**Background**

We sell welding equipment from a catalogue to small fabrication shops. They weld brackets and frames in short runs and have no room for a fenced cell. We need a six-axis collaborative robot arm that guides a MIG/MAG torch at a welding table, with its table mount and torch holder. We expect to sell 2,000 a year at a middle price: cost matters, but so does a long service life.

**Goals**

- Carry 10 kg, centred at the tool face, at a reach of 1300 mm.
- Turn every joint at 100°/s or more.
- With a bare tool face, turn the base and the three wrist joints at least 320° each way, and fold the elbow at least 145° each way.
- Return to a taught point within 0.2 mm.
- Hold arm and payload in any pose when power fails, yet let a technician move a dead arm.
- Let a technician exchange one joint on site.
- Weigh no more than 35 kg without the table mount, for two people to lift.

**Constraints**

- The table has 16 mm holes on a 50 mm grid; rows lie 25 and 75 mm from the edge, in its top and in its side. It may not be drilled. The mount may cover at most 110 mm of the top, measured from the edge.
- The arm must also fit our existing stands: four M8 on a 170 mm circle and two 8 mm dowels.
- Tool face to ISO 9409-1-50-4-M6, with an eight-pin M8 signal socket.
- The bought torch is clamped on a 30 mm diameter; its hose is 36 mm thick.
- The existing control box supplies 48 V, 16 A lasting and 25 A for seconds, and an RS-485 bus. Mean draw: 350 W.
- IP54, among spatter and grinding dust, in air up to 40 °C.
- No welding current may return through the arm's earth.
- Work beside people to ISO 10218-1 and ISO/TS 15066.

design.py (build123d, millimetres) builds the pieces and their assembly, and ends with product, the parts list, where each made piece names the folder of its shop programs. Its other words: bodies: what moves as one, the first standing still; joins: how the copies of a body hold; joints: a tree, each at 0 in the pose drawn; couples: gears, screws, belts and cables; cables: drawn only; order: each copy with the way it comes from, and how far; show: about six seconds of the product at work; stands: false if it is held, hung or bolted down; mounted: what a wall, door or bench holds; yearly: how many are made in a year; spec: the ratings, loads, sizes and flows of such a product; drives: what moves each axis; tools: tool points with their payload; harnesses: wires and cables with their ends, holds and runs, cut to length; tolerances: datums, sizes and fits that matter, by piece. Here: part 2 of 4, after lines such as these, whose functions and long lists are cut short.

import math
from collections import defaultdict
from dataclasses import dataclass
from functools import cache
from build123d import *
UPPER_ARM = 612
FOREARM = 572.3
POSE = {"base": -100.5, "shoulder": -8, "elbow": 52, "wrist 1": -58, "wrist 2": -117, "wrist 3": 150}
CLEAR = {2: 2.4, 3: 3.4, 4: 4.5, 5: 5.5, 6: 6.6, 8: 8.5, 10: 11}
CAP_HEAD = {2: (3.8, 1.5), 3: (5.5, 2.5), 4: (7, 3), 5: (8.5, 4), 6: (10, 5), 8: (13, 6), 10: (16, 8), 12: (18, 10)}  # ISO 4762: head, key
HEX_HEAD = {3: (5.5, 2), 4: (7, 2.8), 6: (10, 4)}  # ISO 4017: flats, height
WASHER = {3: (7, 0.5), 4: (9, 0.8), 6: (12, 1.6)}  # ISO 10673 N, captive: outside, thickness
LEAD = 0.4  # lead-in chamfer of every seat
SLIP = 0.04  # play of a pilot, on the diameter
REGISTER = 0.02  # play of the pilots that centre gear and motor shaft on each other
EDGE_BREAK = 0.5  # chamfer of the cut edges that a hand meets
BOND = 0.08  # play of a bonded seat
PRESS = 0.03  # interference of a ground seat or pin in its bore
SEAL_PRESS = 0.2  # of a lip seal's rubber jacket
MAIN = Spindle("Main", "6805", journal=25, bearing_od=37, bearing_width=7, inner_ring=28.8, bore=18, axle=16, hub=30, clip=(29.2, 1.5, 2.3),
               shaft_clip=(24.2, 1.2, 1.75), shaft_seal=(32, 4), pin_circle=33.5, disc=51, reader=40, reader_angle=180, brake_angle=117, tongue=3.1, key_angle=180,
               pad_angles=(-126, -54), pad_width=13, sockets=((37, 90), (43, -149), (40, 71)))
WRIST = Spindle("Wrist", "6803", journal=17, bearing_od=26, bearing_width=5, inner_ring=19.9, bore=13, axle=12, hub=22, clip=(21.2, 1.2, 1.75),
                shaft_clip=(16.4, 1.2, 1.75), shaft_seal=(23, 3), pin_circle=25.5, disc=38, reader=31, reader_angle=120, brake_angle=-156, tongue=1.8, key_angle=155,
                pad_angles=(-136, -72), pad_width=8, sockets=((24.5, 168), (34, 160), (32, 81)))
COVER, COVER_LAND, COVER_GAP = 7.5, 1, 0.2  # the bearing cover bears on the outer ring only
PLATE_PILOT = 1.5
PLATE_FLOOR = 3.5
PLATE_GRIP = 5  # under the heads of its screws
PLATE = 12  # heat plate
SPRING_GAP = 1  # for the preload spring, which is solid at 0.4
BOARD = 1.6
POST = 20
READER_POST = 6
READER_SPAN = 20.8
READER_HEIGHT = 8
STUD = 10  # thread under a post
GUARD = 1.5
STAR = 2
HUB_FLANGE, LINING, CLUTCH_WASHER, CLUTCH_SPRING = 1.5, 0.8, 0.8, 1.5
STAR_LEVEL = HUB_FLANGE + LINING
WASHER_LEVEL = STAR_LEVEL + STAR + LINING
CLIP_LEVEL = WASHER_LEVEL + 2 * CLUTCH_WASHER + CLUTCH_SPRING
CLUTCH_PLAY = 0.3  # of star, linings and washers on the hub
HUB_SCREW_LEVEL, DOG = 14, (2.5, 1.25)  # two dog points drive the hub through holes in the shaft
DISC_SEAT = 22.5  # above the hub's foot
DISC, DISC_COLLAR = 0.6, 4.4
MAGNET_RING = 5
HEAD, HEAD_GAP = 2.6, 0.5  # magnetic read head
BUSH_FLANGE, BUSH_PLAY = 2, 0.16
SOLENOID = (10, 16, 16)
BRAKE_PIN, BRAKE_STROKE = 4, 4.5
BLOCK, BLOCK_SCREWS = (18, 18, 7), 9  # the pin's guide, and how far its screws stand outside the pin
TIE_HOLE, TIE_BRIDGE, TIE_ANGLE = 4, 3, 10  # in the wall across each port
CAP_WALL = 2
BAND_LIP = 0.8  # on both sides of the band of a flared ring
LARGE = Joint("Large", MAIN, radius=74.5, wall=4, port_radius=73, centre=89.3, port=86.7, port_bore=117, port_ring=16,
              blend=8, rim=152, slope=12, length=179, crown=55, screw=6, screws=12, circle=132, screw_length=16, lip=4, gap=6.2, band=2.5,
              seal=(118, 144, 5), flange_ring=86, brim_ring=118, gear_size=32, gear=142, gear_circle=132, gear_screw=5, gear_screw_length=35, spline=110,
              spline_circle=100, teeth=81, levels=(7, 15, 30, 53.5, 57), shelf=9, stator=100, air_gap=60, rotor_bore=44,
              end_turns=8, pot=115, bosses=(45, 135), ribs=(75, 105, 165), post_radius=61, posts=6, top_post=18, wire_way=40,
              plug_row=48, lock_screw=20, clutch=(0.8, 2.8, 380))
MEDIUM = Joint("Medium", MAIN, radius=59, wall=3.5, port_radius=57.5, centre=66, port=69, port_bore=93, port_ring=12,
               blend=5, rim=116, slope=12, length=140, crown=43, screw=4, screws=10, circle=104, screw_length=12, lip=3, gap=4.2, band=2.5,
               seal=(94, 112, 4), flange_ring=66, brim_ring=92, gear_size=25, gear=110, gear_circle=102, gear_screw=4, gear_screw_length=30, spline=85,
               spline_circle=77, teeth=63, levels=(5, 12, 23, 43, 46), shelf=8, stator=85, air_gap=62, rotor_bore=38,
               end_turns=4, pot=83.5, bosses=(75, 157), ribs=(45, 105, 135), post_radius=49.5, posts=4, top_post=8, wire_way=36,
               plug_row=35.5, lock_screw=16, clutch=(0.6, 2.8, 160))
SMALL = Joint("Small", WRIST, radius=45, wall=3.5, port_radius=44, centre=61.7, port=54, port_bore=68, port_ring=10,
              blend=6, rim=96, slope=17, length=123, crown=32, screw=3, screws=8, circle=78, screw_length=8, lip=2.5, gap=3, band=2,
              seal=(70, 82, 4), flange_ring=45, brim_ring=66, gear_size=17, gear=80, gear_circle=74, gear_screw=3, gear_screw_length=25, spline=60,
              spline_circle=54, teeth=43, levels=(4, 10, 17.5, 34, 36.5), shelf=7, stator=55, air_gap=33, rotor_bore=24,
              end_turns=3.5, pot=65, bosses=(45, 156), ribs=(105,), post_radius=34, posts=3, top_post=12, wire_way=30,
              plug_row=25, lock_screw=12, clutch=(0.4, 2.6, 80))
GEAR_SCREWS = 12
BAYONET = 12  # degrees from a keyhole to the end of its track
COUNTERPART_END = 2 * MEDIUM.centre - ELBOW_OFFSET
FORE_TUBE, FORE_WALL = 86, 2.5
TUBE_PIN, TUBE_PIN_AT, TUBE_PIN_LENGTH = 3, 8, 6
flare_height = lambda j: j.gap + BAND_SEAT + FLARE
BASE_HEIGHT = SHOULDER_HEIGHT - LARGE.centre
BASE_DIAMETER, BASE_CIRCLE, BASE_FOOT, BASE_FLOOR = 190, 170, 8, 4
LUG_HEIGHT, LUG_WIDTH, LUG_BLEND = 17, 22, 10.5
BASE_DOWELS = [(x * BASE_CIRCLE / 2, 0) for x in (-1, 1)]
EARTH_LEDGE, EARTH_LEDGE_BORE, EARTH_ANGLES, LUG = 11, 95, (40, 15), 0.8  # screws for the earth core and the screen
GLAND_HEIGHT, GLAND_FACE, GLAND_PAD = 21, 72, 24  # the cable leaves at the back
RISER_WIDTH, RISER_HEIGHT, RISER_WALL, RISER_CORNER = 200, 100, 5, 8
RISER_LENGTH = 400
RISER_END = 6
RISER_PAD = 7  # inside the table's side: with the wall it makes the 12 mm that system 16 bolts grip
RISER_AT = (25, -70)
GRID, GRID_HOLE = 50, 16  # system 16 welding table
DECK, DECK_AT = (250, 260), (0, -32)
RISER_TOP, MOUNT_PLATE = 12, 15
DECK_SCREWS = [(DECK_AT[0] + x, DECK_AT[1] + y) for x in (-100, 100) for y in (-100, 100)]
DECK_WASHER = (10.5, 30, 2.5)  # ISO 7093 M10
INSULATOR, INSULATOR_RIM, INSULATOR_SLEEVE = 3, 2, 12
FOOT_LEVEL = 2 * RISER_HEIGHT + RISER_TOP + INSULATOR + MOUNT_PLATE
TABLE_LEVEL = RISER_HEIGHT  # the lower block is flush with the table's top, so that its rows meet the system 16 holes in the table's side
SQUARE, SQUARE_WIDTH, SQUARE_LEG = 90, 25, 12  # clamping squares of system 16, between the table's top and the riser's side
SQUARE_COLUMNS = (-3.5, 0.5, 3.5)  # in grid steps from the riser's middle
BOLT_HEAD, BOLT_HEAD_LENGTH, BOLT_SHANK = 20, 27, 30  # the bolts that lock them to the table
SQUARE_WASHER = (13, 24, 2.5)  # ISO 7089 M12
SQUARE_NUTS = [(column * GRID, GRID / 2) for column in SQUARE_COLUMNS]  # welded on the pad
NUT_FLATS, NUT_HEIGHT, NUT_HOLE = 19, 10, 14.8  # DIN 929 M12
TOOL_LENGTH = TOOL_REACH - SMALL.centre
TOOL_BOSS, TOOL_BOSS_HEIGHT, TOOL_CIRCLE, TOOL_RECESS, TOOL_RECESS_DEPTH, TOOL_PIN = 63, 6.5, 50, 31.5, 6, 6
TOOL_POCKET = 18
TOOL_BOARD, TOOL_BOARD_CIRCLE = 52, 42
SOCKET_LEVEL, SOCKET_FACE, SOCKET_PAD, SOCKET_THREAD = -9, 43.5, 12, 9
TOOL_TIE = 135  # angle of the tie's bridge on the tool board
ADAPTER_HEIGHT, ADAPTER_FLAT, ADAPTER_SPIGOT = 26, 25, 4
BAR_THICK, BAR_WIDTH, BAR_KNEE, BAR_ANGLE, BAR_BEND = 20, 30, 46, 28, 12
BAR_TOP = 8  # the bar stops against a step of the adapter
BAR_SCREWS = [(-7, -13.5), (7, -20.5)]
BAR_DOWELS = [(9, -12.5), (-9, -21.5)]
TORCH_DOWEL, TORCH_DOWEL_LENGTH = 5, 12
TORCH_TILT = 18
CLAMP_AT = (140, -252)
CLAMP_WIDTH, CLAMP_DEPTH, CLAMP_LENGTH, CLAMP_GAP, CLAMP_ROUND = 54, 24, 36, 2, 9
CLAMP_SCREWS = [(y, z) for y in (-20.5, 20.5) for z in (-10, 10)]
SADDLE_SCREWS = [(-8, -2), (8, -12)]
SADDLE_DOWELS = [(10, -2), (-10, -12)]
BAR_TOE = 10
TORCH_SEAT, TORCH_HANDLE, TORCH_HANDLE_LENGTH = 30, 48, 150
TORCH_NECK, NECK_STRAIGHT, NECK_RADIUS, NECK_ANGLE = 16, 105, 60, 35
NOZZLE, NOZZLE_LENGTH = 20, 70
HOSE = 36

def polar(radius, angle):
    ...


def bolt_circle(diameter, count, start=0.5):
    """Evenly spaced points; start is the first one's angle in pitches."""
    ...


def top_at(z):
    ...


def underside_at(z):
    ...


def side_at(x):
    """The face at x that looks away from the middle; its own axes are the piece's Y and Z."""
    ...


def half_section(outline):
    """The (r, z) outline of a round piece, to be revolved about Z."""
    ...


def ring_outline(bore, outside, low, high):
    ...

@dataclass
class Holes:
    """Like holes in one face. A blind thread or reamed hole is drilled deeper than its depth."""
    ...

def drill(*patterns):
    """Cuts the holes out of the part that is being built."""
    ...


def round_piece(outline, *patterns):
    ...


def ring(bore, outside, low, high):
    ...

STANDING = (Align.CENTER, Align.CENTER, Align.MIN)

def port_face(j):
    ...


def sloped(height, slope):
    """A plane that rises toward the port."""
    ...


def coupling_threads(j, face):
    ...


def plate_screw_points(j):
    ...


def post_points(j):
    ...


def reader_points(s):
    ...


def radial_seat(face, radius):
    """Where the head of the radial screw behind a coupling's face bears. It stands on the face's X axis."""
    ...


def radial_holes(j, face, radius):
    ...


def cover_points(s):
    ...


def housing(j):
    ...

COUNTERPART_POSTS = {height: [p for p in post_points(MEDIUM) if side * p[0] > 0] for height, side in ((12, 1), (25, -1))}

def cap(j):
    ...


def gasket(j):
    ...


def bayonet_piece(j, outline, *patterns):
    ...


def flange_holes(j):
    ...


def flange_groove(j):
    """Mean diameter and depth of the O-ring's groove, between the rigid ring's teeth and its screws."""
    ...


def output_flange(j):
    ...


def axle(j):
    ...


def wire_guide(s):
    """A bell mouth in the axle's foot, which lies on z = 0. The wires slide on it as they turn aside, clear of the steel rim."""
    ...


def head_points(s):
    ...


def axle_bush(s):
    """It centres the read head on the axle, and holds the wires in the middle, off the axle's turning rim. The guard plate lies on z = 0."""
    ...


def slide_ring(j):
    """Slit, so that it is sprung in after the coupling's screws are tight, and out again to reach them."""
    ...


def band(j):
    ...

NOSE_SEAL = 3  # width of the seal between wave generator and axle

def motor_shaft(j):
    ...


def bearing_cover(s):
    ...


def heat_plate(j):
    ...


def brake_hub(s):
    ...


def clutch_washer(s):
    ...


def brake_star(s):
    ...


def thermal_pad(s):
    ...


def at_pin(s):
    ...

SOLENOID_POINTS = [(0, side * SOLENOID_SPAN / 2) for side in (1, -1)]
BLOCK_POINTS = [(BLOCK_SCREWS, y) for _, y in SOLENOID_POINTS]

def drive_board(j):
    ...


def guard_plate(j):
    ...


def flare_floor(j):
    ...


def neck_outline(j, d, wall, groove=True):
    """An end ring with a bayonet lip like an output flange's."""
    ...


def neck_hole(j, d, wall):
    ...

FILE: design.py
def make_wrist_ring():
    return bayonet_piece(SMALL, neck_outline(SMALL, FORE_TUBE, FORE_WALL), neck_hole(SMALL, FORE_TUBE, FORE_WALL))


# ================================================================ base and riser
BASE_OUTLINE = [(0, 0), (BASE_DIAMETER / 2, 0, LEAD), (BASE_DIAMETER / 2, BASE_FOOT - 2), (BASE_DIAMETER / 2 - 2.5, LUG_HEIGHT), (LARGE.port_radius, LUG_HEIGHT),
                (LARGE.port_radius, BASE_HEIGHT, LEAD), (LARGE.port_bore / 2, BASE_HEIGHT, LEAD), (LARGE.port_bore / 2, EARTH_LEDGE),
                (EARTH_LEDGE_BORE / 2, EARTH_LEDGE, LEAD), (EARTH_LEDGE_BORE / 2, BASE_FLOOR), (0, BASE_FLOOR)]
EARTH_POINTS = [polar(EARTH_LEDGE_BORE / 2 + 5, angle) for angle in EARTH_ANGLES]
GLAND_PLANE = Plane((0, GLAND_FACE, GLAND_HEIGHT), x_dir=(1, 0, 0), z_dir=(0, 1, 0))
BASE_HOLES = [coupling_threads(LARGE, top_at(BASE_HEIGHT)), *radial_holes(LARGE, top_at(BASE_HEIGHT), LARGE.port_radius),
              Holes("earth threads", top_at(EARTH_LEDGE), EARTH_POINTS, 4, 7, "tap"),
              Holes("bolt holes", underside_at(0), bolt_circle(BASE_CIRCLE, 4), CLEAR[8], LUG_HEIGHT, through=True),
              Holes("dowel holes", underside_at(0), BASE_DOWELS, 8.05, BASE_FOOT + 1, "ream"),
              Holes("gland pad", GLAND_PLANE.offset(4), [(0, 0)], GLAND_PAD, 4, "flat"),
              Holes("gland thread", GLAND_PLANE, [(0, 0)], 16, 15, "tap", True, fine=1.5)]


def bay_sketch():
    """The four bays between the lugs."""
    with BuildSketch(top_at(BASE_FOOT)) as sketch:
        Circle(BASE_DIAMETER / 2 + 15)
        Circle(LARGE.radius, mode=Mode.SUBTRACT)
        with PolarLocations(BASE_CIRCLE / 2, 4, 45):
            Rectangle(60, LUG_WIDTH, mode=Mode.SUBTRACT)
        fillet([v for v in sketch.vertices() if math.hypot(v.X, v.Y) < LARGE.radius + 1 and abs(v.Y) > 0.001], LUG_BLEND)
    return sketch.sketch


def make_base():
    with BuildPart() as piece:
        revolve(half_section(BASE_OUTLINE), Axis.Z)
        extrude(bay_sketch(), LUG_HEIGHT, mode=Mode.SUBTRACT)
        drill(*BASE_HOLES)
    return piece.part


def grid(columns, rows):
    return [((c - (columns - 1) / 2) * GRID, (r - (rows - 1) / 2) * GRID) for c in range(columns) for r in range(rows)]


RISER_TUBE = RISER_LENGTH - 2 * RISER_END
RISER_HOLES = [Holes("top grid", top_at(RISER_HEIGHT / 2), grid(4, 8), GRID_HOLE, RISER_WALL, through=True, sink=EDGE_BREAK),
               *[Holes("side grid", side_at(side * RISER_WIDTH / 2), grid(8, 2), GRID_HOLE, RISER_WALL, through=True, sink=EDGE_BREAK) for side in (1, -1)]]


def make_riser_tube():
    with BuildPart() as piece:
        with BuildSketch(Plane.XZ):
            RectangleRounded(RISER_WIDTH, RISER_HEIGHT, RISER_CORNER)
            RectangleRounded(RISER_WIDTH - 2 * RISER_WALL, RISER_HEIGHT - 2 * RISER_WALL, RISER_CORNER - RISER_WALL, mode=Mode.SUBTRACT)
        extrude(amount=RISER_TUBE / 2, both=True)
        chamfer([edge for end in piece.faces().filter_by(Plane.XZ) for edge in end.outer_wire().edges()], EDGE_BREAK)
        drill(*RISER_HOLES)
    return piece.part


def riser_pad_sketch():
    with BuildSketch() as sketch:
        RectangleRounded(RISER_TUBE - 8, RISER_HEIGHT - 2 * RISER_CORNER - 2, 3)  # short of the tube's ends, where it is welded
        with Locations(*[p for p in grid(8, 2) if p not in SQUARE_NUTS]):
            Circle(GRID_HOLE / 2 + 0.2, mode=Mode.SUBTRACT)
        with Locations(*SQUARE_NUTS):
            Circle(NUT_HOLE / 2, mode=Mode.SUBTRACT)
    return sketch.sketch


def make_riser_pad():
    with BuildPart() as piece:
        extrude(riser_pad_sketch(), RISER_PAD)
    return piece.part


def riser_end_sketch():
    with BuildSketch() as sketch:
        RectangleRounded(RISER_WIDTH - 4, RISER_HEIGHT - 4, RISER_CORNER - 2)  # the step all round takes the weld
        with Locations(*grid(4, 2)):
            Circle(GRID_HOLE / 2, mode=Mode.SUBTRACT)
    return sketch.sketch


def make_riser_end():
    with BuildPart() as piece:
        extrude(riser_end_sketch(), RISER_END)
    return piece.part


def deck_sketch(rim=0):
    with BuildSketch() as sketch:
        with Locations(DECK_AT):
            RectangleRounded(DECK[0] + 2 * rim, DECK[1] + 2 * rim, 6 + rim)
    return sketch.sketch


RISER_TOP_HOLES = [Holes("plate threads", top_at(RISER_TOP), DECK_SCREWS, 10, RISER_TOP, "tap", True)]
INSULATOR_HOLES = Holes("screw holes", top_at(INSULATOR), DECK_SCREWS, INSULATOR_SLEEVE + 1, INSULATOR, through=True)
MOUNT_HOLES = [Holes("screw holes", top_at(MOUNT_PLATE), DECK_SCREWS, INSULATOR_SLEEVE + 1, MOUNT_PLATE, through=True),
               Holes("base threads", top_at(MOUNT_PLATE), bolt_circle(BASE_CIRCLE, 4), 8, MOUNT_PLATE, "tap", True),
               Holes("dowel holes", top_at(MOUNT_PLATE), BASE_DOWELS, 8, 9, "ream")]


def make_riser_top():
    with BuildPart() as piece:
        extrude(deck_sketch(), RISER_TOP)
        chamfer(piece.faces().filter_by(Plane.XY).edges(), EDGE_BREAK)
        drill(*RISER_TOP_HOLES)
    return piece.part


def make_insulating_sheet():
    """Its rim stands out, so that spatter can't bridge the two plates."""
    with BuildPart() as piece:
        extrude(deck_sketch(INSULATOR_RIM), INSULATOR)
        drill(INSULATOR_HOLES)
    return piece.part


def make_mounting_plate():
    with BuildPart() as piece:
        extrude(deck_sketch(), MOUNT_PLATE)
        drill(*MOUNT_HOLES)
    return piece.part


# ================================================================ tool flange
TOOL_OUTLINE = [(0, TOOL_RECESS_DEPTH - TOOL_LENGTH), (TOOL_RECESS / 2, TOOL_RECESS_DEPTH - TOOL_LENGTH), (TOOL_RECESS / 2, -TOOL_LENGTH, LEAD),
                (TOOL_BOSS / 2, -TOOL_LENGTH, 0.8), (TOOL_BOSS / 2, TOOL_BOSS_HEIGHT - TOOL_LENGTH),
                (SMALL.flange_radius, TOOL_BOSS_HEIGHT - TOOL_LENGTH, 2.5), (SMALL.flange_radius, 0, LEAD),
                (SMALL.port_bore / 2, 0, LEAD), (SMALL.port_bore / 2, -TOOL_POCKET), (0, -TOOL_POCKET)]
TOOL_BOARD_POINTS = bolt_circle(TOOL_BOARD_CIRCLE, 4, 0)[1:]
TOOL_COUPLING = top_at(0).rotated((0, 0, 180))  # its lock screw stands opposite the socket
TOOL_HOLES = [coupling_threads(SMALL, TOOL_COUPLING), *radial_holes(SMALL, TOOL_COUPLING, SMALL.flange_radius),
              Holes("board threads", top_at(-TOOL_POCKET), TOOL_BOARD_POINTS, 3, 6.5, "tap"),
              Holes("tool threads", underside_at(-TOOL_LENGTH), bolt_circle(TOOL_CIRCLE, 4), 6, 8.5, "tap"),
              Holes("pin hole", underside_at(-TOOL_LENGTH), [(TOOL_CIRCLE / 2, 0)], TOOL_PIN, 6.5, "ream"),
              Holes("socket thread", side_at(SOCKET_FACE), [(0, SOCKET_LEVEL)], 8, 10.5, "tap", True, fine=1)]


def make_tool_flange():
    with BuildPart() as piece:
        revolve(half_section(TOOL_OUTLINE), Axis.Z)
        with Locations((SOCKET_FACE, 0, SOCKET_LEVEL)):  # flat under the socket
            Box(5, TOOL_BOSS, SOCKET_PAD, align=(Align.MIN, Align.CENTER, Align.CENTER), mode=Mode.SUBTRACT)
        drill(*TOOL_HOLES)
    return piece.part


def tool_board_sketch():
    with BuildSketch() as sketch:
        Circle(TOOL_BOARD / 2)
        with Locations(*TOOL_BOARD_POINTS):
            Circle(1.6, mode=Mode.SUBTRACT)
        with Locations(polar(TOOL_BOARD / 2 - TIE_BRIDGE - TIE_HOLE / 2, TOOL_TIE)):
            Circle(TIE_HOLE / 2, mode=Mode.SUBTRACT)
    return sketch.sketch


def make_tool_board():
    with BuildPart() as piece:
        extrude(tool_board_sketch(), BOARD)
    return piece.part


# ================================================================ torch bracket; its origin is the middle of the tool face
ADAPTER_OUTLINE = [(0, -ADAPTER_HEIGHT), (TOOL_BOSS / 2, -ADAPTER_HEIGHT, LEAD), (TOOL_BOSS / 2, 0, LEAD), ((TOOL_RECESS - SLIP) / 2, 0),
                   ((TOOL_RECESS - SLIP) / 2, ADAPTER_SPIGOT, LEAD), (0, ADAPTER_SPIGOT)]
ADAPTER_GRIP = 18
ADAPTER_HOLES = [Holes("counterbores", underside_at(-ADAPTER_HEIGHT), bolt_circle(TOOL_CIRCLE, 4), 10.5, ADAPTER_HEIGHT - ADAPTER_GRIP, "flat"),
                 Holes("screw holes", underside_at(-ADAPTER_GRIP), bolt_circle(TOOL_CIRCLE, 4), CLEAR[6], ADAPTER_GRIP, through=True),
                 Holes("pin hole", top_at(0), [(TOOL_CIRCLE / 2, 0)], TOOL_PIN - PRESS, 4, "ream"),
                 Holes("bar threads", side_at(ADAPTER_FLAT), BAR_SCREWS, 6, 14, "tap"),
                 Holes("dowel holes", side_at(ADAPTER_FLAT), BAR_DOWELS, TORCH_DOWEL, TORCH_DOWEL_LENGTH / 2, "ream")]


def make_torch_adapter():
    with BuildPart() as piece:
        revolve(half_section(ADAPTER_OUTLINE), Axis.Z)
        with Locations((ADAPTER_FLAT, 0, -BAR_TOP)):
            Box(10, TOOL_BOSS, ADAPTER_HEIGHT, align=(Align.MIN, Align.CENTER, Align.MAX), mode=Mode.SUBTRACT)
        drill(*ADAPTER_HOLES)
    return piece.part


TORCH_FRAME = Pos(CLAMP_AT[0], 0, CLAMP_AT[1]) * Rot(0, TORCH_TILT, 0)  # Z runs up the handle
BAR_HEAD = Plane((ADAPTER_FLAT, 0, 0), x_dir=(0, -1, 0), z_dir=(-1, 0, 0))
BAR_FOOT = Plane(TORCH_FRAME * Plane.YZ.offset(-CLAMP_DEPTH).location)
facing = lambda points: [(-y, z) for y, z in points]
BAR_HOLES = [Holes("adapter holes", BAR_HEAD, facing(BAR_SCREWS), CLEAR[6], BAR_THICK, through=True),
             Holes("saddle holes", BAR_FOOT, facing(SADDLE_SCREWS), CLEAR[5], BAR_TOE, through=True),
             *[Holes("dowel holes", face, facing(points), TORCH_DOWEL + 0.02, TORCH_DOWEL_LENGTH / 2 + 0.5, "ream")
               for face, points in ((BAR_HEAD, BAR_DOWELS), (BAR_FOOT, SADDLE_DOWELS))]]


def bar_sketch(bend=BAR_BEND):
    """The bar's side: down from the adapter, slanted outward, then along the torch."""
    slant, along = Vector(polar(1, BAR_ANGLE - 90)), Vector(polar(1, 90 - TORCH_TILT))
    across = Vector(polar(1, -TORCH_TILT))
    knees = [Vector(ADAPTER_FLAT, -BAR_KNEE), Vector(ADAPTER_FLAT + BAR_THICK, -BAR_KNEE + BAR_THICK * math.tan(math.radians(BAR_ANGLE / 2)))]
    toes = [Vector(CLAMP_AT) - across * depth - along * CLAMP_LENGTH / 2 for depth in (CLAMP_DEPTH + BAR_TOE, CLAMP_DEPTH)]
    ankles = [knee + slant * ((toe - knee).dot(across) / slant.dot(across)) for knee, toe in zip(knees, toes)]
    with BuildSketch(Plane.XZ) as sketch:
        with BuildLine():
            Polyline((ADAPTER_FLAT, -BAR_TOP), knees[0], ankles[0], *toes, ankles[1], knees[1], (ADAPTER_FLAT + BAR_THICK, -BAR_TOP), close=True)
        make_face()
        if bend:
            fillet([sketch.vertices().sort_by_distance(p)[0] for p in knees + ankles], bend)
    return sketch.sketch


def make_torch_bar():
    with BuildPart() as piece:
        extrude(bar_sketch(), BAR_WIDTH / 2, both=True)
        drill(*BAR_HOLES)
    return piece.part


def clamp_sketch(side):
    with BuildSketch() as sketch:
        RectangleRounded(2 * CLAMP_DEPTH, CLAMP_WIDTH, CLAMP_ROUND)
        Circle(TORCH_SEAT / 2, mode=Mode.SUBTRACT)
        split(bisect_by=side_at(side * CLAMP_GAP / 2), keep=Keep.TOP)
    return sketch.sketch


CLAMP_GRIP = 10
SADDLE_HOLES = [Holes("clamp threads", Plane.YZ.offset(-CLAMP_GAP / 2), CLAMP_SCREWS, 4, 10.5, "tap"),
                Holes("bar threads", side_at(-CLAMP_DEPTH), SADDLE_SCREWS, 5, 14, "tap", True),
                Holes("dowel holes", side_at(-CLAMP_DEPTH), SADDLE_DOWELS, TORCH_DOWEL, TORCH_DOWEL_LENGTH / 2, "ream")]
CLAMP_HOLES = [Holes("counterbores", side_at(CLAMP_DEPTH), CLAMP_SCREWS, 8, CLAMP_DEPTH - CLAMP_GRIP, "flat"),
               Holes("screw holes", side_at(CLAMP_GRIP), CLAMP_SCREWS, CLEAR[4], CLAMP_GRIP - CLAMP_GAP / 2, through=True)]


def make_torch_saddle():
    with BuildPart() as piece:
        extrude(clamp_sketch(-1), CLAMP_LENGTH / 2, both=True)
        drill(*SADDLE_HOLES)
    return piece.part


def make_torch_clamp():
    with BuildPart() as piece:
        extrude(clamp_sketch(1), CLAMP_LENGTH / 2, both=True)
        drill(*CLAMP_HOLES)
    return piece.part


# ================================================================ bought parts
def socket_head(outline, key, top):
    with BuildPart() as piece:
        revolve(half_section(outline), Axis.Z)
        with BuildSketch(top_at(top)):
            RegularPolygon(key / 2, 6, major_radius=False)
        extrude(amount=-0.55 * top, mode=Mode.SUBTRACT)
    return piece.part


def cap_screw(d, length):
    head, key = CAP_HEAD[d]
    return socket_head([(0, -length), (d / 2, -length), (d / 2, 0), (head / 2, 0), (head / 2, d), (0, d)], key, d)


def button_screw(length):
    return socket_head([(0, -length), (1.5, -length), (1.5, 0), (2.85, 0), (2.85, 0.4), (1.4, 1.65), (0, 1.65)], 2, 1.65)


def hexagon(flats, height, d, stud, tapped=0):
    """A hexagon screw, or a post with a stud below and a thread above."""
    with BuildPart() as piece:
        with BuildSketch():
            RegularPolygon(flats / 2, 6, major_radius=False)
        extrude(amount=height)
        Cylinder(d / 2, stud, align=(Align.CENTER, Align.CENTER, Align.MAX))
        if tapped:
            with Locations((0, 0, height)):
                Hole(d / 2, tapped)
    return piece.part


def hex_screw(d, length):
    """ISO 10644: the washer is captive. Its underside lies at z = 0."""
    outside, thickness = WASHER[d]
    with BuildPart() as piece:
        Cylinder(outside / 2, thickness, align=STANDING)
        screw = hexagon(*HEX_HEAD[d], d, length)
        with Locations((0, 0, thickness)):
            add(screw)
    return piece.part


def set_screw():
    with BuildPart() as piece:
        revolve(half_section([(0, -3), (1.5, -3, 0.35), (1.5, 0), (0, 0)]), Axis.Z)
        with BuildSketch():
            RegularPolygon(0.75, 6, major_radius=False)
        extrude(amount=-1.2, mode=Mode.SUBTRACT)
    return piece.part


def make_hub_set_screw():
    """ISO 4028 M4 x 4. The shoulder behind its dog point lies at z = 0."""
    d, length = DOG
    with BuildPart() as piece:
        revolve(half_section([(0, -length), (d / 2, -length, 0.2), (d / 2, 0), (2, 0), (2, 4 - length), (0, 4 - length)]), Axis.Z)
        with BuildSketch(top_at(4 - length)):
            RegularPolygon(1, 6, major_radius=False)
        extrude(amount=-1.5, mode=Mode.SUBTRACT)
    return piece.part


def dowel(d, length):
    return round_piece([(0, 0), (d / 2, 0, 0.3), (d / 2, length, 0.3), (0, length)])


def diamond_pin(d, seat, length):
    """Its head is relieved on both sides, so that it only clocks the part that a spigot centres."""
    with BuildPart() as piece:
        add(dowel(d, length))
        with Locations(*[(side * (d / 2 + 1.5), 0, seat) for side in (1, -1)]):
            Box(d, d, length, align=STANDING, mode=Mode.SUBTRACT)
    return piece.part


def ball_track(s, play):
    """The balls, as a ridge of the outer ring in the groove of the inner."""
    r, middle = s.inner_ring / 2 + play, s.bearing_width / 2
    return [(r, 0), (r, middle - 0.6), (r - 0.6, middle), (r, middle + 0.6), (r, s.bearing_width)]


def bearing_inner(s):
    return round_piece([(s.journal / 2, s.bearing_width), (s.journal / 2, 0), *ball_track(s, 0)])


def bearing_outer(s):
    return round_piece([(s.bearing_od / 2, s.bearing_width), (s.bearing_od / 2, 0), *ball_track(s, 0.05)])


def wave_washer(bore, outside, strip, height):
    """Three waves with a gap, as fitted: drawn a tenth into what it presses."""
    with BuildPart() as piece:
        for angle in range(35, 386, 10):
            with BuildSketch(Plane.XZ.rotated((0, 0, angle))):
                with Locations((bore / 2, (height + 0.1 - strip) * (1 - math.cos(math.radians(3 * angle))) / 2 - 0.05)):
                    Rectangle((outside - bore) / 2, strip, align=Align.MIN)
        loft()
    return piece.part


def wave_spring(s):
    return wave_washer(s.bearing_od - 4, s.bearing_od - 0.4, 0.4, SPRING_GAP)


def clutch_spring(j):
    return wave_washer(j.spindle.hub + 0.7, j.spindle.lining - 0.2, j.clutch[0], CLUTCH_SPRING)


def lining(s):
    return ring(s.hub + CLUTCH_PLAY, s.lining, 0, LINING)


def raceway(j, play):
    """The crossed rollers, as a ridge of the inner ring in the groove of the outer."""
    low, high = j.levels[2], j.levels[3] - 1
    r, middle, roller = j.spline / 2 + 1 + play, (low + high) / 2, (high - low) / 6
    return [(r, middle - roller), (r + roller, middle), (r, middle + roller)]


def gear_holes(j):
    return Holes("gear screws", top_at(j.shoulder), bolt_circle(j.gear_circle, GEAR_SCREWS, 0), CLEAR[j.gear_screw], j.shoulder, through=True)


def output_threads(j):
    return Holes("output threads", underside_at(j.levels[2]), bolt_circle(j.spline_circle, GEAR_SCREWS), j.gear_screw, 2.6 * j.gear_screw, "flat")


def roller_outer(j):
    race, low, high, outside = raceway(j, 0.06), j.levels[2] + 0.5, j.levels[3], (j.gear - REGISTER) / 2
    return round_piece([(race[0][0], low), (outside, low), (outside, high), (race[0][0], high), *race[::-1]], gear_holes(j))


def roller_inner(j):
    race, low, high, bore = raceway(j, 0), j.levels[2], j.levels[3] - 1, j.teeth / 2 + 1.5
    return round_piece([(bore, low), (race[0][0], low), *race, (race[0][0], high), (bore, high)], output_threads(j))


def flexspline(j):
    cup, wall, brim, outside = j.teeth / 2, 0.5, j.spline / 2 + 2, (j.gear - REGISTER) / 2
    low, high = j.levels[1] + 1, j.shoulder
    return round_piece([(cup - wall, low), (cup, low), (cup, high - wall), (brim, high - wall), (brim, j.levels[3]), (outside, j.levels[3]),
                        (outside, high, LEAD), (cup - wall, high)], gear_holes(j))


def circular_spline(j):
    holes = Holes("output screws", underside_at(0), bolt_circle(j.spline_circle, GEAR_SCREWS), CLEAR[j.gear_screw], j.shoulder, through=True)
    return round_piece(ring_outline(j.teeth + 0.2, j.spline - SLIP, *j.levels[1:3]), holes)


def puller_threads(j):
    return Holes("puller threads", underside_at(j.levels[1] + 1), bolt_circle(j.spindle.seat + 10, 2), 3, 5, "flat")


def wave_generator(j):
    bore, cam, low, high = j.spindle.seat / 2, j.teeth / 2 - 0.6, j.levels[1] + 1, j.levels[2]
    return round_piece([(bore, low), (cam, low), (cam, high), (bore + 3, high), (bore + 3, high + 6), (bore, high + 6)], puller_threads(j))


def stator(j):
    iron, copper, bore = (j.stator - BOND) / 2, j.stator / 2 - 2.5, j.air_gap / 2
    return round_piece([(bore + 1, j.coil[0], 1), (copper, j.coil[0], 1), (copper, j.iron[0]), (iron, j.iron[0], 0.3), (iron, j.iron[1]), (copper, j.iron[1]),
                        (copper, j.coil[1], 1), (bore + 1, j.coil[1], 1), (bore + 1, j.iron[1]), (bore, j.iron[1]), (bore, j.iron[0]), (bore + 1, j.iron[0])])


def rotor(j):
    """Where its magnets reach below the shaft's shoulder, its yoke is recessed for it."""
    bore, outside, (low, high) = j.rotor_bore / 2, (j.air_gap - 1) / 2, j.iron
    recess = [(bore + 2.5, j.rotor_foot), (bore + 2.5, low)] if j.rotor_foot > low else []
    return round_piece([(bore, j.rotor_foot), *recess, (outside, low), (outside, high), (bore, high)])


def lip_seal(shaft, seat, width):
    """Its lip points up, toward the grease."""
    bore, outside = shaft / 2, (seat + SEAL_PRESS) / 2
    wall = min(1.5, (seat - shaft) / 8)
    return round_piece([(outside, 0), (outside, width), (outside - wall, width), (outside - wall, 1.2), (bore + 1.5 * wall, 1.2), (bore + 0.8 * wall, width - 0.5),
                        (bore - 0.1, width - 1), (bore + 0.7 * wall, 0)])


def seal(j):
    return lip_seal(*j.seal)


def o_ring(bore, cord):
    with BuildPart() as piece:
        Torus((bore + cord) / 2, cord / 2)
    return piece.part


def circlip(groove, thickness, width):
    """It has no lugs: they would sweep the bearing cover's bore, and the parts under the board."""
    with BuildPart() as piece:
        add(ring(groove, groove + 2 * width, 0, thickness))
        with Locations((groove / 2, 0, 0)):
            Box(10, 2, 5, mode=Mode.SUBTRACT)
    return piece.part


SOLENOID_THREADS = Holes("threads", underside_at(0), SOLENOID_POINTS, 2, 5.5, "flat")


def make_brake_solenoid():
    with BuildPart() as piece:
        Box(*SOLENOID, align=STANDING)
        fillet(piece.edges().filter_by(Axis.Z), 1.5)
        drill(SOLENOID_THREADS, Holes("bore", underside_at(0), [(0, 0)], BRAKE_PIN + 0.2, SOLENOID[2], through=True))
    return piece.part


PIN_TIP = PLATE_FLOOR + 0.5 + STAR_LEVEL + STAR + 1 - PLATE - BLOCK[2]  # from the solenoid's foot


def make_brake_pin():
    """Drawn pulled in, as under power; the solenoid's spring drops it between the star's arms. With the cap off, its knob frees the joint by hand."""
    shank, knob = (BRAKE_PIN - 0.05) / 2, SOLENOID[2] + BRAKE_STROKE + 2.5
    return round_piece([(0, PIN_TIP), (shank, PIN_TIP, 0.3), (shank, knob), (4, knob), (4, knob + 2, 0.5), (0, knob + 2)])


def disc_thread(s):
    return Holes("set screw", side_at(-s.disc_bore / 2 - 3), [(0, (DISC - DISC_COLLAR) / 2 - 0.2)], 3, 3.2, through=True)


def optical_disc(s):
    """It lifts off after the magnet ring, so that the board under it can be changed."""
    bore = s.disc_bore / 2
    return round_piece([(bore, -DISC_COLLAR), (bore + 3, -DISC_COLLAR), (bore + 3, 0), (s.disc / 2, 0), (s.disc / 2, DISC), (bore, DISC)], disc_thread(s))


def optical_reader(s):
    slot = MEDIUM.hub + DISC_SEAT - MEDIUM.deck - READER_POST - 0.6
    with BuildPart() as piece:
        with BuildSketch():
            with BuildLine():
                half = [(s.disc / 2 - 4, 4), (s.reader - 4, 13.5), (s.reader + 3.5, 13.5)]
                Polyline(*[(x, -y) for x, y in half], *half[::-1], close=True)
            make_face()
        extrude(amount=READER_HEIGHT)
        with Locations((0, 0, slot)):
            Cylinder(s.disc / 2 + 1, 1.8, align=STANDING, mode=Mode.SUBTRACT)
        drill(Holes("screws", underside_at(0), [(s.reader, side * READER_SPAN / 2) for side in (1, -1)], 3.2, READER_HEIGHT, through=True))
    return piece.part


def ring_thread(s):
    return Holes("set screw", side_at(-s.poles / 2), [(0, 2.2)], 3, (s.poles - s.axle) / 2 + 1, through=True)


def magnet_ring(s):
    """A gauge sets its height on the axle. It only has to tell the motor's turn, 3.6 degrees of the joint; the optical disc's index gives the fine angle."""
    return round_piece(ring_outline(s.axle - 1, s.poles, 0, MAGNET_RING), ring_thread(s))


def head_threads(s):
    return Holes("threads", top_at(0), head_points(s), 2, HEAD, "flat")


def magnetic_reader(s):
    """A round board that comes with its ring; its bore sits on the axle's bush."""
    return round_piece(ring_outline(s.bush + 0.1, s.poles + 8, -HEAD, 0), head_threads(s))


def make_insulating_bush():
    """Its collar lies on the mounting plate, and its sleeve reaches into the insulating sheet."""
    bore, sleeve, collar, end = 5.1, INSULATOR_SLEEVE / 2, DECK_WASHER[1] / 2, 1 - MOUNT_PLATE - INSULATOR
    return round_piece([(bore, end), (sleeve, end), (sleeve, 0), (collar, 0), (collar, INSULATOR), (bore, INSULATOR)])

SQUARE_HOLES = [Holes("to the table", top_at(SQUARE_LEG), [(GRID / 2, 0), (1.5 * GRID, 0)], GRID_HOLE, SQUARE_LEG, through=True),
                Holes("to the riser", side_at(SQUARE_LEG), [(0, 1.5 * RISER_HEIGHT + GRID / 2 - TABLE_LEVEL)], GRID_HOLE, SQUARE_LEG, through=True)]


def make_clamping_square():
    with BuildPart() as piece:
        with BuildSketch(Plane.XZ):
            Rectangle(SQUARE, SQUARE_LEG, align=Align.MIN)
            Rectangle(SQUARE_LEG, SQUARE, align=Align.MIN)
        extrude(amount=SQUARE_WIDTH / 2, both=True)
        drill(*SQUARE_HOLES)
    return piece.part


def make_weld_nut():
    with BuildPart() as piece:
        with BuildSketch():
            RegularPolygon(NUT_FLATS / 2, 6, major_radius=False)
            Circle(6, mode=Mode.SUBTRACT)
        extrude(amount=NUT_HEIGHT)
    return piece.part


def washer(bore, outside, thickness):
    return ring(bore, outside, 0, thickness)


def make_locking_bolt():
    shank, head = GRID_HOLE / 2, BOLT_HEAD / 2
    return socket_head([(0, -BOLT_SHANK), (shank, -BOLT_SHANK, 1.5), (shank, 0), (head, 0), (head, BOLT_HEAD_LENGTH, 1.5), (0, BOLT_HEAD_LENGTH)], 4, BOLT_HEAD_LENGTH)


ROBOT_CABLE = 10


def make_cable_gland():
    with BuildPart() as piece:
        revolve(half_section([(0, -8), (8, -8), (8, 0), (7.6, 0), (7.6, 5.5), (10.6, 5.5), (10.6, 19), (7.6, 25), (0, 25)]), Axis.Z)
        with BuildSketch():
            RegularPolygon(9.5, 6, major_radius=False)
        extrude(amount=3.5)
        Hole(ROBOT_CABLE / 2)
    return piece.part


def make_tool_socket():
    with BuildPart() as piece:
        revolve(half_section([(0, -SOCKET_THREAD), (4, -SOCKET_THREAD), (4, 0), (5.5, 0), (5.5, 2), (4, 2), (4, 3), (5, 3), (5, 8), (0, 8)]), Axis.Z)
        fillet(piece.faces().sort_by(Axis.Z)[-1].edges(), 3.5)  # dome of the dust cap
    return piece.part


def make_torch_handle():
    seat, grip, low = TORCH_SEAT / 2, TORCH_HANDLE / 2, CLAMP_LENGTH / 2
    top = low + TORCH_HANDLE_LENGTH
    return round_piece([(0, -low - 18), (13, -low - 18, 2), (13, -low - 2), (seat, -low - 2, 1), (seat, low), (grip - 3, low), (grip, low + 12),
                        (grip, top - 40), (grip + 1.5, top - 38), (grip + 1.5, top - 8), (HOSE / 2, top), (0, top)])


NOZZLE_FRAME = Pos(-NECK_RADIUS, 0, -NECK_STRAIGHT) * Rot(0, NECK_ANGLE, 0) * Pos(NECK_RADIUS, 0, -25)


def make_torch_neck():
    with BuildPart() as piece:
        with BuildLine(Plane.XZ):
            straight = Line((0, -CLAMP_LENGTH / 2 - 18), (0, -NECK_STRAIGHT))
            bend = JernArc(straight @ 1, straight % 1, NECK_RADIUS, -NECK_ANGLE)
            Line(bend @ 1, bend @ 1 + (bend % 1) * 25)
        with BuildSketch(top_at(-CLAMP_LENGTH / 2 - 18)):
            Circle(TORCH_NECK / 2)
        sweep()
    return piece.part


def make_gas_nozzle():
    r, tip = NOZZLE / 2, -NOZZLE_LENGTH
    return round_piece([(0, 0), (0, tip - 12), (0.6, tip - 12), (0.6, tip + 2), (3, tip + 2), (4, tip + 25), (r - 2, tip + 25), (r - 4, tip), (r - 2.5, tip), (r, tip + 25), (r, 0, 1)])


# Height and stud of each post
POSTS = {POST: STUD, READER_POST: STUD} | dict.fromkeys((LARGE.top_post, MEDIUM.top_post, SMALL.top_post, *COUNTERPART_POSTS), 6)
CAP_SCREWS = [(2, 6), (2, 10), (3, 10), (3, 12), (3, 20), (3, 25), (4, 12), (4, 20), (4, 25), (4, 30), (5, 18), (5, 30), (5, 35), (6, 16), (6, 25), (6, 30), (8, 30), (10, 35), (12, 40)]


def post_thread(height):
    return min(height - 1, 8)


def post(height):
    return hexagon(5.5, height, 3, POSTS[height], post_thread(height))


# ================================================================ the pieces of each size
def make_large_housing():
    return housing(LARGE)


def make_large_cap():
    return cap(LARGE)


def make_large_gasket():
    return gasket(LARGE)


def make_large_output_flange():
    return output_flange(LARGE)


def make_large_axle():
    return axle(LARGE)


def make_large_slide_ring():
    return slide_ring(LARGE)


def make_large_band():
    return band(LARGE)


def make_large_motor_shaft():
    return motor_shaft(LARGE)


def make_large_heat_plate():
    return heat_plate(LARGE)


def make_large_drive_board():
    return drive_board(LARGE)


def make_large_guard_plate():
    return guard_plate(LARGE)


def make_large_flexspline():
    return flexspline(LARGE)


def make_large_roller_bearing_outer():
    return roller_outer(LARGE)


def make_large_roller_bearing_inner():
    return roller_inner(LARGE)


def make_large_circular_spline():
    return circular_spline(LARGE)


def make_large_wave_generator():
    return wave_generator(LARGE)


def make_large_stator():
    return stator(LARGE)


def make_large_rotor():
    return rotor(LARGE)


def make_large_seal():
    return seal(LARGE)


def make_large_clutch_spring():
    return clutch_spring(LARGE)


def make_medium_housing():
    return housing(MEDIUM)


def make_medium_cap():
    return cap(MEDIUM)


def make_medium_gasket():
    return gasket(MEDIUM)


def make_medium_output_flange():
    return output_flange(MEDIUM)


def make_medium_axle():
    return axle(MEDIUM)


def make_medium_slide_ring():
    return slide_ring(MEDIUM)


def make_medium_band():
    return band(MEDIUM)


def make_medium_motor_shaft():
    return motor_shaft(MEDIUM)


def make_medium_heat_plate():
    return heat_plate(MEDIUM)


def make_medium_drive_board():
    return drive_board(MEDIUM)


def make_medium_guard_plate():
    return guard_plate(MEDIUM)


def make_medium_flexspline():
    return flexspline(MEDIUM)


def make_medium_roller_bearing_outer():
    return roller_outer(MEDIUM)


def make_medium_roller_bearing_inner():
    return roller_inner(MEDIUM)


def make_medium_circular_spline():
    return circular_spline(MEDIUM)


def make_medium_wave_generator():
    return wave_generator(MEDIUM)


def make_medium_stator():
    return stator(MEDIUM)


def make_medium_rotor():
    return rotor(MEDIUM)


def make_medium_seal():
    return seal(MEDIUM)


def make_medium_clutch_spring():
    return clutch_spring(MEDIUM)


def make_small_housing():
    return housing(SMALL)


def make_small_cap():
    return cap(SMALL)


def make_small_gasket():
    return gasket(SMALL)


def make_small_output_flange():
    return output_flange(SMALL)


def make_small_axle():
    return axle(SMALL)


def make_small_slide_ring():
    return slide_ring(SMALL)


def make_small_band():
    return band(SMALL)


def make_small_motor_shaft():
    return motor_shaft(SMALL)


def make_small_heat_plate():
    return heat_plate(SMALL)


def make_small_drive_board():
    return drive_board(SMALL)


def make_small_guard_plate():
    return guard_plate(SMALL)


def make_small_flexspline():
    return flexspline(SMALL)


def make_small_roller_bearing_outer():
    return roller_outer(SMALL)


def make_small_roller_bearing_inner():
    return roller_inner(SMALL)


def make_small_circular_spline():
    return circular_spline(SMALL)


def make_small_wave_generator():
    return wave_generator(SMALL)


def make_small_stator():
    return stator(SMALL)


def make_small_rotor():
    return rotor(SMALL)


def make_small_seal():
    return seal(SMALL)


def make_small_clutch_spring():
    return clutch_spring(SMALL)


def make_main_brake_hub():
    return brake_hub(MAIN)


def make_main_brake_star():
    return brake_star(MAIN)


def make_main_thermal_pad():
    return thermal_pad(MAIN)


def make_main_bearing_inner():
    return bearing_inner(MAIN)


def make_main_bearing_outer():
    return bearing_outer(MAIN)


def make_main_wave_spring():
    return wave_spring(MAIN)


def make_main_circlip():
    return circlip(*MAIN.clip)


def make_main_shaft_circlip():
    return circlip(*MAIN.shaft_clip)


def make_main_bearing_cover():
    return bearing_cover(MAIN)


def make_main_shaft_seal():
    return lip_seal(MAIN.journal, *MAIN.shaft_seal)


def make_main_axle_seal():
    return lip_seal(MAIN.axle, MAIN.seat, NOSE_SEAL)


def make_main_clutch_lining():
    return lining(MAIN)


def make_main_clutch_washer():
    return clutch_washer(MAIN)


def make_main_axle_bush():
    return axle_bush(MAIN)


def make_main_wire_guide():
    return wire_guide(MAIN)


def make_main_magnetic_reader():
    return magnetic_reader(MAIN)


def make_main_encoder_disc():
    return optical_disc(MAIN)


def make_main_optical_reader():
    return optical_reader(MAIN)


def make_main_encoder_ring():
    return magnet_ring(MAIN)


def make_wrist_brake_hub():
    return brake_hub(WRIST)


def make_wrist_brake_star():
    return brake_star(WRIST)


def make_wrist_thermal_pad():
    return thermal_pad(WRIST)


def make_wrist_bearing_inner():
    return bearing_inner(WRIST)


def make_wrist_bearing_outer():
    return bearing_outer(WRIST)


def make_wrist_wave_spring():
    return wave_spring(WRIST)


def make_wrist_circlip():
    return circlip(*WRIST.clip)


def make_wrist_shaft_circlip():
    return circlip(*WRIST.shaft_clip)


def make_wrist_bearing_cover():
    return bearing_cover(WRIST)


def make_wrist_shaft_seal():
    return lip_seal(WRIST.journal, *WRIST.shaft_seal)


def make_wrist_axle_seal():
    return lip_seal(WRIST.axle, WRIST.seat, NOSE_SEAL)


def make_wrist_clutch_lining():
    return lining(WRIST)


def make_wrist_clutch_washer():
    return clutch_washer(WRIST)


def make_wrist_axle_bush():
    return axle_bush(WRIST)


def make_wrist_wire_guide():
    return wire_guide(WRIST)


def make_wrist_magnetic_reader():
    return magnetic_reader(WRIST)


def make_wrist_encoder_disc():
    return optical_disc(WRIST)


def make_wrist_optical_reader():
    return optical_reader(WRIST)


def make_wrist_encoder_ring():
    return magnet_ring(WRIST)


# ================================================================ frames
def joint_turn(name):
    return Rot(0, 0, POSE[name])


def port_of(j):
    return port_face(j).location


HALF_TURN, OVER = Rot(0, 0, 180), Rot(180, 0, 0)
FOOT = Pos(0, 0, FOOT_LEVEL)
# FACE: the face that a module's output flange is screwed to. CASE: the module's housing.
FACE, CASE = {}, {}
FACE["base"] = FOOT * Pos(0, 0, BASE_HEIGHT)
CASE["base"] = FACE["base"] * joint_turn("base")
FACE["shoulder"] = CASE["base"] * port_of(LARGE)
CASE["shoulder"] = FACE["shoulder"] * joint_turn("shoulder")
CASE["elbow"] = CASE["shoulder"] * Pos(UPPER_ARM, 0, LARGE.centre - MEDIUM.centre) * HALF_TURN
FACE["elbow"] = CASE["elbow"] * joint_turn("elbow")
COUNTERPART = FACE["elbow"] * OVER * Pos(0, 0, -COUNTERPART_END)
CASE["wrist 1"] = COUNTERPART * Pos(FOREARM, 0, MEDIUM.centre - SMALL.centre) * HALF_TURN
for wrist, following in (("wrist 1", "wrist 2"), ("wrist 2", "wrist 3")):
    FACE[wrist] = CASE[wrist] * joint_turn(wrist)
    CASE[following] = FACE[wrist] * port_of(SMALL).inverse()
FACE["wrist 3"] = CASE["wrist 3"] * joint_turn("wrist 3")
TOOL_FACE = FACE["wrist 3"] * Pos(0, 0, -TOOL_LENGTH)
TORCH = TOOL_FACE * TORCH_FRAME

# Each axis: its module, the link that carries the housing, and the link on the output flange.
AXES = {"base": (LARGE, "shoulder link", "stand"), "shoulder": (LARGE, "upper arm", "shoulder link"), "elbow": (MEDIUM, "upper arm", "forearm"),
        "wrist 1": (SMALL, "forearm", "wrist link 1"), "wrist 2": (SMALL, "wrist link 1", "wrist link 2"), "wrist 3": (SMALL, "wrist link 2", "tool")}
RATIO = 101


def point(frame, x=0, y=0, z=0):
    return [round(v, 4) for v in (frame * Pos(x, y, z)).position]


def way(frame, x=0, y=0, z=0):
    return [round(v, 6) for v in ((frame * Pos(x, y, z)).position - frame.position)]


# ================================================================ copies, joins and order of assembly
places, bodies, joins, order = defaultdict(list), defaultdict(list), [], []


def copy_of(piece, place, body):
    places[piece].append(place)
    bodies[body].append(name := f"{piece}-{len(places[piece])}")
    return name


def in_holes(piece, frame, points, body):
    return [copy_of(piece, frame * Pos(*p), body) for p in points]


def put(names, frame=None, z=1, travel=40):
    step = {"put": names if isinstance(names, list) else [names]}
    return step | {"from": way(frame, z=z), "travel": travel} if frame else step


def group(name, *steps):
    return {"group": name, "steps": list(steps)}


def twist_on(name, face, z):
    """A bayonet coupling. Its screws stand ready, and a spanner draws them tight through the gap while the band is rolled back."""
    return put("@" + name, face, z) | {"turn": {"at": point(face), "axis": way(face, z=z), "angle": BAYONET}}


def coupling_screws(j, face, body):
    return put(in_holes(f"Coupling screw M{j.screw}", face * Pos(0, 0, j.lip), bolt_circle(j.circle, j.screws), body), face)


def radial_screw(piece, face, radius, body):
    seat = radial_seat(Plane(face), radius).location
    return put(copy_of(piece, seat, body), seat)


def service_screw(j, case, body):
    return radial_screw("Service screw", case * port_of(j), j.port_radius, body)


def lock_screw(j, face, radius, body):
    """It goes in after the twist, into the notch of the pilot: it clocks the coupling and keeps it from turning back to the keyholes."""
    return radial_screw(f"Lock screw M3x{j.lock_screw}", face, radius, body)


fitted = {}  # the copies of each module that later steps name


def module(axis):
    """Places all pieces of one joint module, and gives the steps that build it on the bench."""
    j, still, output = AXES[axis]
    s, case, face, spinning = j.spindle, CASE[axis], FACE[axis], axis + " rotor"
    level = lambda z: case * Pos(0, 0, z)
    own = lambda piece, place=case, body=still: copy_of(f"{j.name} {piece}", place, body)
    shared = lambda piece, place, body=still: copy_of(f"{s.name} {piece}", place, body)

    shell, windings, plate = own("housing"), own("stator"), own("heat plate")
    shaft, magnets = own("motor shaft", body=spinning), own("rotor", body=spinning)
    front, rear = [[shared("bearing inner", level(z), spinning), shared("bearing outer", level(z))] for z in (j.front_bearing, j.rear_bearing)]
    spring = shared("wave spring", level(j.pot + PLATE_PILOT))
    joins.extend([[windings, shell, "glue"], [magnets, shaft, "glue"], [front[0], shaft, "press"], [rear[0], shaft, "press"]])

    on_hub = lambda piece, z, body=spinning: shared(piece, level(j.hub + z), body)
    hub, star = on_hub("brake hub", 0), on_hub("brake star", STAR_LEVEL, axis + " brake star")
    clutch = [on_hub("clutch lining", HUB_FLANGE), star, on_hub("clutch lining", STAR_LEVEL + STAR), on_hub("clutch washer", WASHER_LEVEL),
              own("clutch spring", level(j.hub + WASHER_LEVEL + CLUTCH_WASHER), spinning), on_hub("clutch washer", CLIP_LEVEL - CLUTCH_WASHER), on_hub("circlip", CLIP_LEVEL)]
    dogs = [level(j.hub + HUB_SCREW_LEVEL) * side_at(side * (s.seat - SLIP) / 2).location for side in (1, -1)]
    cover, shaft_seal = shared("bearing cover", level(j.front_bearing)), shared("shaft seal", level(j.front_bearing - s.shaft_clip[1] - 0.3) * OVER)
    joins.append([shaft_seal, cover, "press"])
    motor = [put(shell), put(windings, case, travel=130),
             group(spinning, put(shaft), put(magnets, case, travel=90), put(rear, case, travel=50), put(spring, case, travel=50), put(plate, case, travel=50),
                   group(axis + " clutch", put(hub), *[put(part, case) for part in clutch]), put(f"@{axis} clutch", case),
                   *[put(copy_of("Hub set screw", dog, spinning), dog, travel=70) for dog in dogs]),
             put("@" + spinning, case, travel=190), put(in_holes("Screw M3x10", level(j.pot + PLATE_GRIP), plate_screw_points(j), still), case, travel=80),
             put(front, case, -1, 80), put(shared("shaft circlip", level(j.front_bearing - s.shaft_clip[1]), spinning), case, -1, 80),
             group(axis + " cover", put(cover), put(shaft_seal, case), put(shared("cover O-ring", level(j.relief - (COVER_LAND + COVER_GAP) / 2)), case)),
             put(f"@{axis} cover", case, -1, 80),
             put(in_holes("Screw M3x12", level(j.front_bearing - COVER) * OVER, cover_points(s), still), case, -1, 80)]

    unit = [own("flexspline"), own("roller bearing outer"), own("roller bearing inner", face, output), own("circular spline", face, output),
            own("wave generator", body=spinning)]
    outer_seal, rubber, slider = own("seal", level(j.seal_level)), own("band", level(j.lip + 0.3)), own("slide ring")
    axle_seal = shared("axle seal", level(j.levels[1] + 1 + NOSE_SEAL) * OVER, spinning)
    flange, tube = own("output flange", face * HALF_TURN if axis in ("elbow", "wrist 3") else face, output), own("axle", face, output)
    guide = shared("wire guide", face * Pos(0, 0, j.levels[0]), output)
    flange_ring = own("flange O-ring", face * Pos(0, 0, j.levels[1] - flange_groove(j)[1] / 2), output)
    # The band is stretched onto its seat, not pressed, and shuts the slide ring in;
    # the wave generator also has retaining compound in its press fit
    joins.extend([[unit[4], shaft, "press"], [axle_seal, unit[4], "press"], [outer_seal, shell, "press"], [rubber, shell, "press"], [tube, flange, "press"],
                  [guide, tube, "press"]])
    gear = [put(own("brim O-ring", level((j.shoulder + j.relief) / 2)), case, -1, 70), put(unit, case, -1, 70),
            put(in_holes(f"Screw M{j.gear_screw}x{j.gear_screw_length}", level(j.levels[2] + 0.5) * OVER, gear_holes(j).points, still), case, -1, 70),
            put([outer_seal, axle_seal], case, -1), put(rubber, case, -1),
            group(axis + " output", put(flange), put(tube, face), put(guide, face, -1), put(flange_ring, face, travel=170)), put(f"@{axis} output", case, -1, 170),
            put(in_holes(f"Screw M{j.gear_screw}x{j.gear_screw_length - 5}", face * Pos(0, 0, j.levels[0]) * OVER, flange_holes(j).points, output), case, -1, 50)]

    pad, board = shared("thermal pad", level(j.pot + PLATE)), own("drive board", level(j.board))
    foot, top = level(j.pot + PLATE) * at_pin(s), level(j.pot + PLATE + BLOCK[2]) * at_pin(s)
    coil, pin = copy_of("Brake solenoid", top, still), copy_of("Brake pin", top, axis + " brake pin")
    joins.append([pad, plate, "glue"])  # self-adhesive
    brake = [group(axis + " brake", put(copy_of("Brake block", foot, still)), put([coil, pin], case), put(in_holes("Screw M2x10", foot * OVER, SOLENOID_POINTS, still), case, -1)),
             put(f"@{axis} brake", case, travel=80), put(in_holes("Screw M3x12", top, BLOCK_POINTS, still), case, travel=70),
             put(pad, case, travel=70), put(in_holes("Board spacer", level(j.pot + PLATE), post_points(j) + reader_points(s), still), case, travel=70),
             put(board, case, travel=70),
             put(in_holes(f"Post M3x{POST}", level(j.deck), post_points(j), still) + in_holes(f"Post M3x{READER_POST}", level(j.deck), reader_points(s), still), case, travel=70)]

    keyed = Rot(0, 0, s.key_angle - 180)
    disc, poles = shared("encoder disc", level(j.hub + DISC_SEAT) * keyed, spinning), shared("encoder ring", level(j.magnet) * keyed, output)
    reader_frame = level(j.deck + READER_POST) * Rot(0, 0, s.reader_angle)
    reader, guard = shared("optical reader", reader_frame), own("guard plate", level(j.guard))
    bush, head = shared("axle bush", level(j.guard)), shared("magnetic reader", level(j.guard))

    def set_screw_on(seat, z, holes, body):
        place = level(z) * keyed * side_at(-(seat - SLIP) / 2 - 3).location * Pos(*holes.points[0])
        return put(copy_of("Disc set screw", place, body), place, travel=j.radius)

    encoders = [put(disc, case, travel=60), set_screw_on(s.disc_bore, j.hub + DISC_SEAT, disc_thread(s), spinning),
                put(poles, case), set_screw_on(s.axle - 1, j.magnet, ring_thread(s), output),
                {"put": [reader], "path": [way(reader_frame, x=4.5), way(case, z=60)]},
                put(in_holes("Screw M3x12", level(j.deck + READER_POST + READER_HEIGHT), reader_points(s), still), case),
                group(axis + " guard", put(guard), put(bush, case), put(head, case, -1),
                      put(in_holes("Screw M2x6", level(j.guard + GUARD + BUSH_FLANGE), head_points(s), still), case)),
                put(f"@{axis} guard", case), put(in_holes(f"Post M3x{j.top_post}", level(j.guard + GUARD), post_points(j), still), case)]

    fitted[axis] = {"housing": shell, "board": board, "stator": windings, "solenoid": coil, "pin": pin, "reader": reader, "head": head, "bush": bush,
                    "slide ring": slider, "star": star, "lining": clutch[2]}
    return group(axis + " joint", *motor, *gear, *brake, *encoders)


def arm_tube(name, body, pieces, near, far, sizes):
    """A tube with its two end rings bonded and pinned in, screwed to the port at near."""
    (j, start), (k, end), (d, length) = near, far, sizes
    run = start * Pos(0, 0, flare_height(j))
    flare, tube, neck = [copy_of(piece, place, body) for piece, place in zip(pieces, (start, run, end))]
    pins = [copy_of("Tube pin", run * side_at(-d / 2).location * Pos(0, z, -TUBE_PIN_LENGTH), body) for z in (TUBE_PIN_AT, length - TUBE_PIN_AT)]
    bands = [copy_of(f"{j.name} band", start * Pos(0, 0, BAND_LIP + 0.1), body), copy_of(f"{k.name} band", end * Pos(0, 0, k.lip + 0.3), body)]
    joins.extend([[flare, tube, "glue"], [neck, tube, "glue"], [bands[0], flare, "press"], [bands[1], neck, "press"], *[[pin, tube, "press"] for pin in pins]])
    return [group(name, put(tube), put(flare, start, -1), put(neck, end, -1), {"put": pins, "from": way(run, x=-1), "travel": 20},
                  put(bands[0], start, -1), put(bands[1], end, -1)),
            put("@" + name, start),
            put(in_holes(f"Screw M{j.screw}x{j.screw_length}", start * Pos(0, 0, flare_floor(j)), bolt_circle(j.circle, j.screws), body), start)]


def close(j, case, body):
    seat = case * sloped(j.rim, j.slope).location
    return [put(copy_of(f"{j.name} gasket", seat, body), case, travel=60), put(copy_of(f"{j.name} cap", case, body), case, travel=60),
            put(in_holes("Cap screw", case * Pos(0, 0, j.cap_boss + CAP_WALL), post_points(j), body), case)]


# Riser and base
riser = []
for storey in (0.5, 1.5):
    middle = Pos(*RISER_AT, storey * RISER_HEIGHT)
    riser.append(copy_of("Riser tube", middle, "stand"))
    order.append(put(riser[-1], FOOT) if order else put(riser[-1]))
    pad_back = middle * side_at(RISER_WIDTH / 2 - RISER_WALL - RISER_PAD).location
    riser_pad = copy_of("Riser pad", pad_back, "stand")
    joins.append([riser_pad, riser[-1], "weld"])
    if storey > 1:
        nuts = [copy_of("Weld nut", pad_back * Pos(*p) * OVER, "stand") for p in SQUARE_NUTS]
        joins += [[nut, riser_pad, "weld"] for nut in nuts]
        order.append(group("upper pad", put(riser_pad), put(nuts, pad_back, -1)))
        riser_pad = "@upper pad"
    order.append(put(riser_pad, Rot(90, 0, 0), travel=RISER_LENGTH))
    for side in (90, -90):
        end_plate = copy_of("Riser end", middle * Rot(side, 0, 0) * Pos(0, 0, RISER_TUBE / 2), "stand")
        joins.append([end_plate, riser[-1], "weld"])
        order.append(put(end_plate, Rot(side, 0, 0)))
riser_top = copy_of("Riser top", Pos(0, 0, 2 * RISER_HEIGHT), "stand")
mounting_plate = copy_of("Mounting plate", FOOT * Pos(0, 0, -MOUNT_PLATE), "stand")
dowels = in_holes("Base dowel", FOOT * Pos(0, 0, -9), BASE_DOWELS, "stand")
joins += [[*riser, "weld"], [riser_top, riser[1], "weld"], *[[pin, mounting_plate, "press"] for pin in dowels]]
GLAND = FOOT * GLAND_PLANE.location
order.append(put(riser_top, FOOT))
on_table = [riser[0]]
for column in SQUARE_COLUMNS:
    heel = Pos(RISER_AT[0] + RISER_WIDTH / 2, RISER_AT[1] + column * GRID, TABLE_LEVEL)
    square = copy_of("Clamping square", heel, "stand")
    table_bolts = in_holes("Locking bolt", heel * SQUARE_HOLES[0].face.location, SQUARE_HOLES[0].points, "stand")
    upright = heel * SQUARE_HOLES[1].face.location * Pos(*SQUARE_HOLES[1].points[0])
    on_table += [square, *table_bolts]
    order += [put(square, upright), put(table_bolts, FOOT), put(copy_of("Washer M12", upright, "stand"), upright),
              put(copy_of("Screw M12x40", upright * Pos(0, 0, SQUARE_WASHER[2]), "stand"), upright, travel=50)]
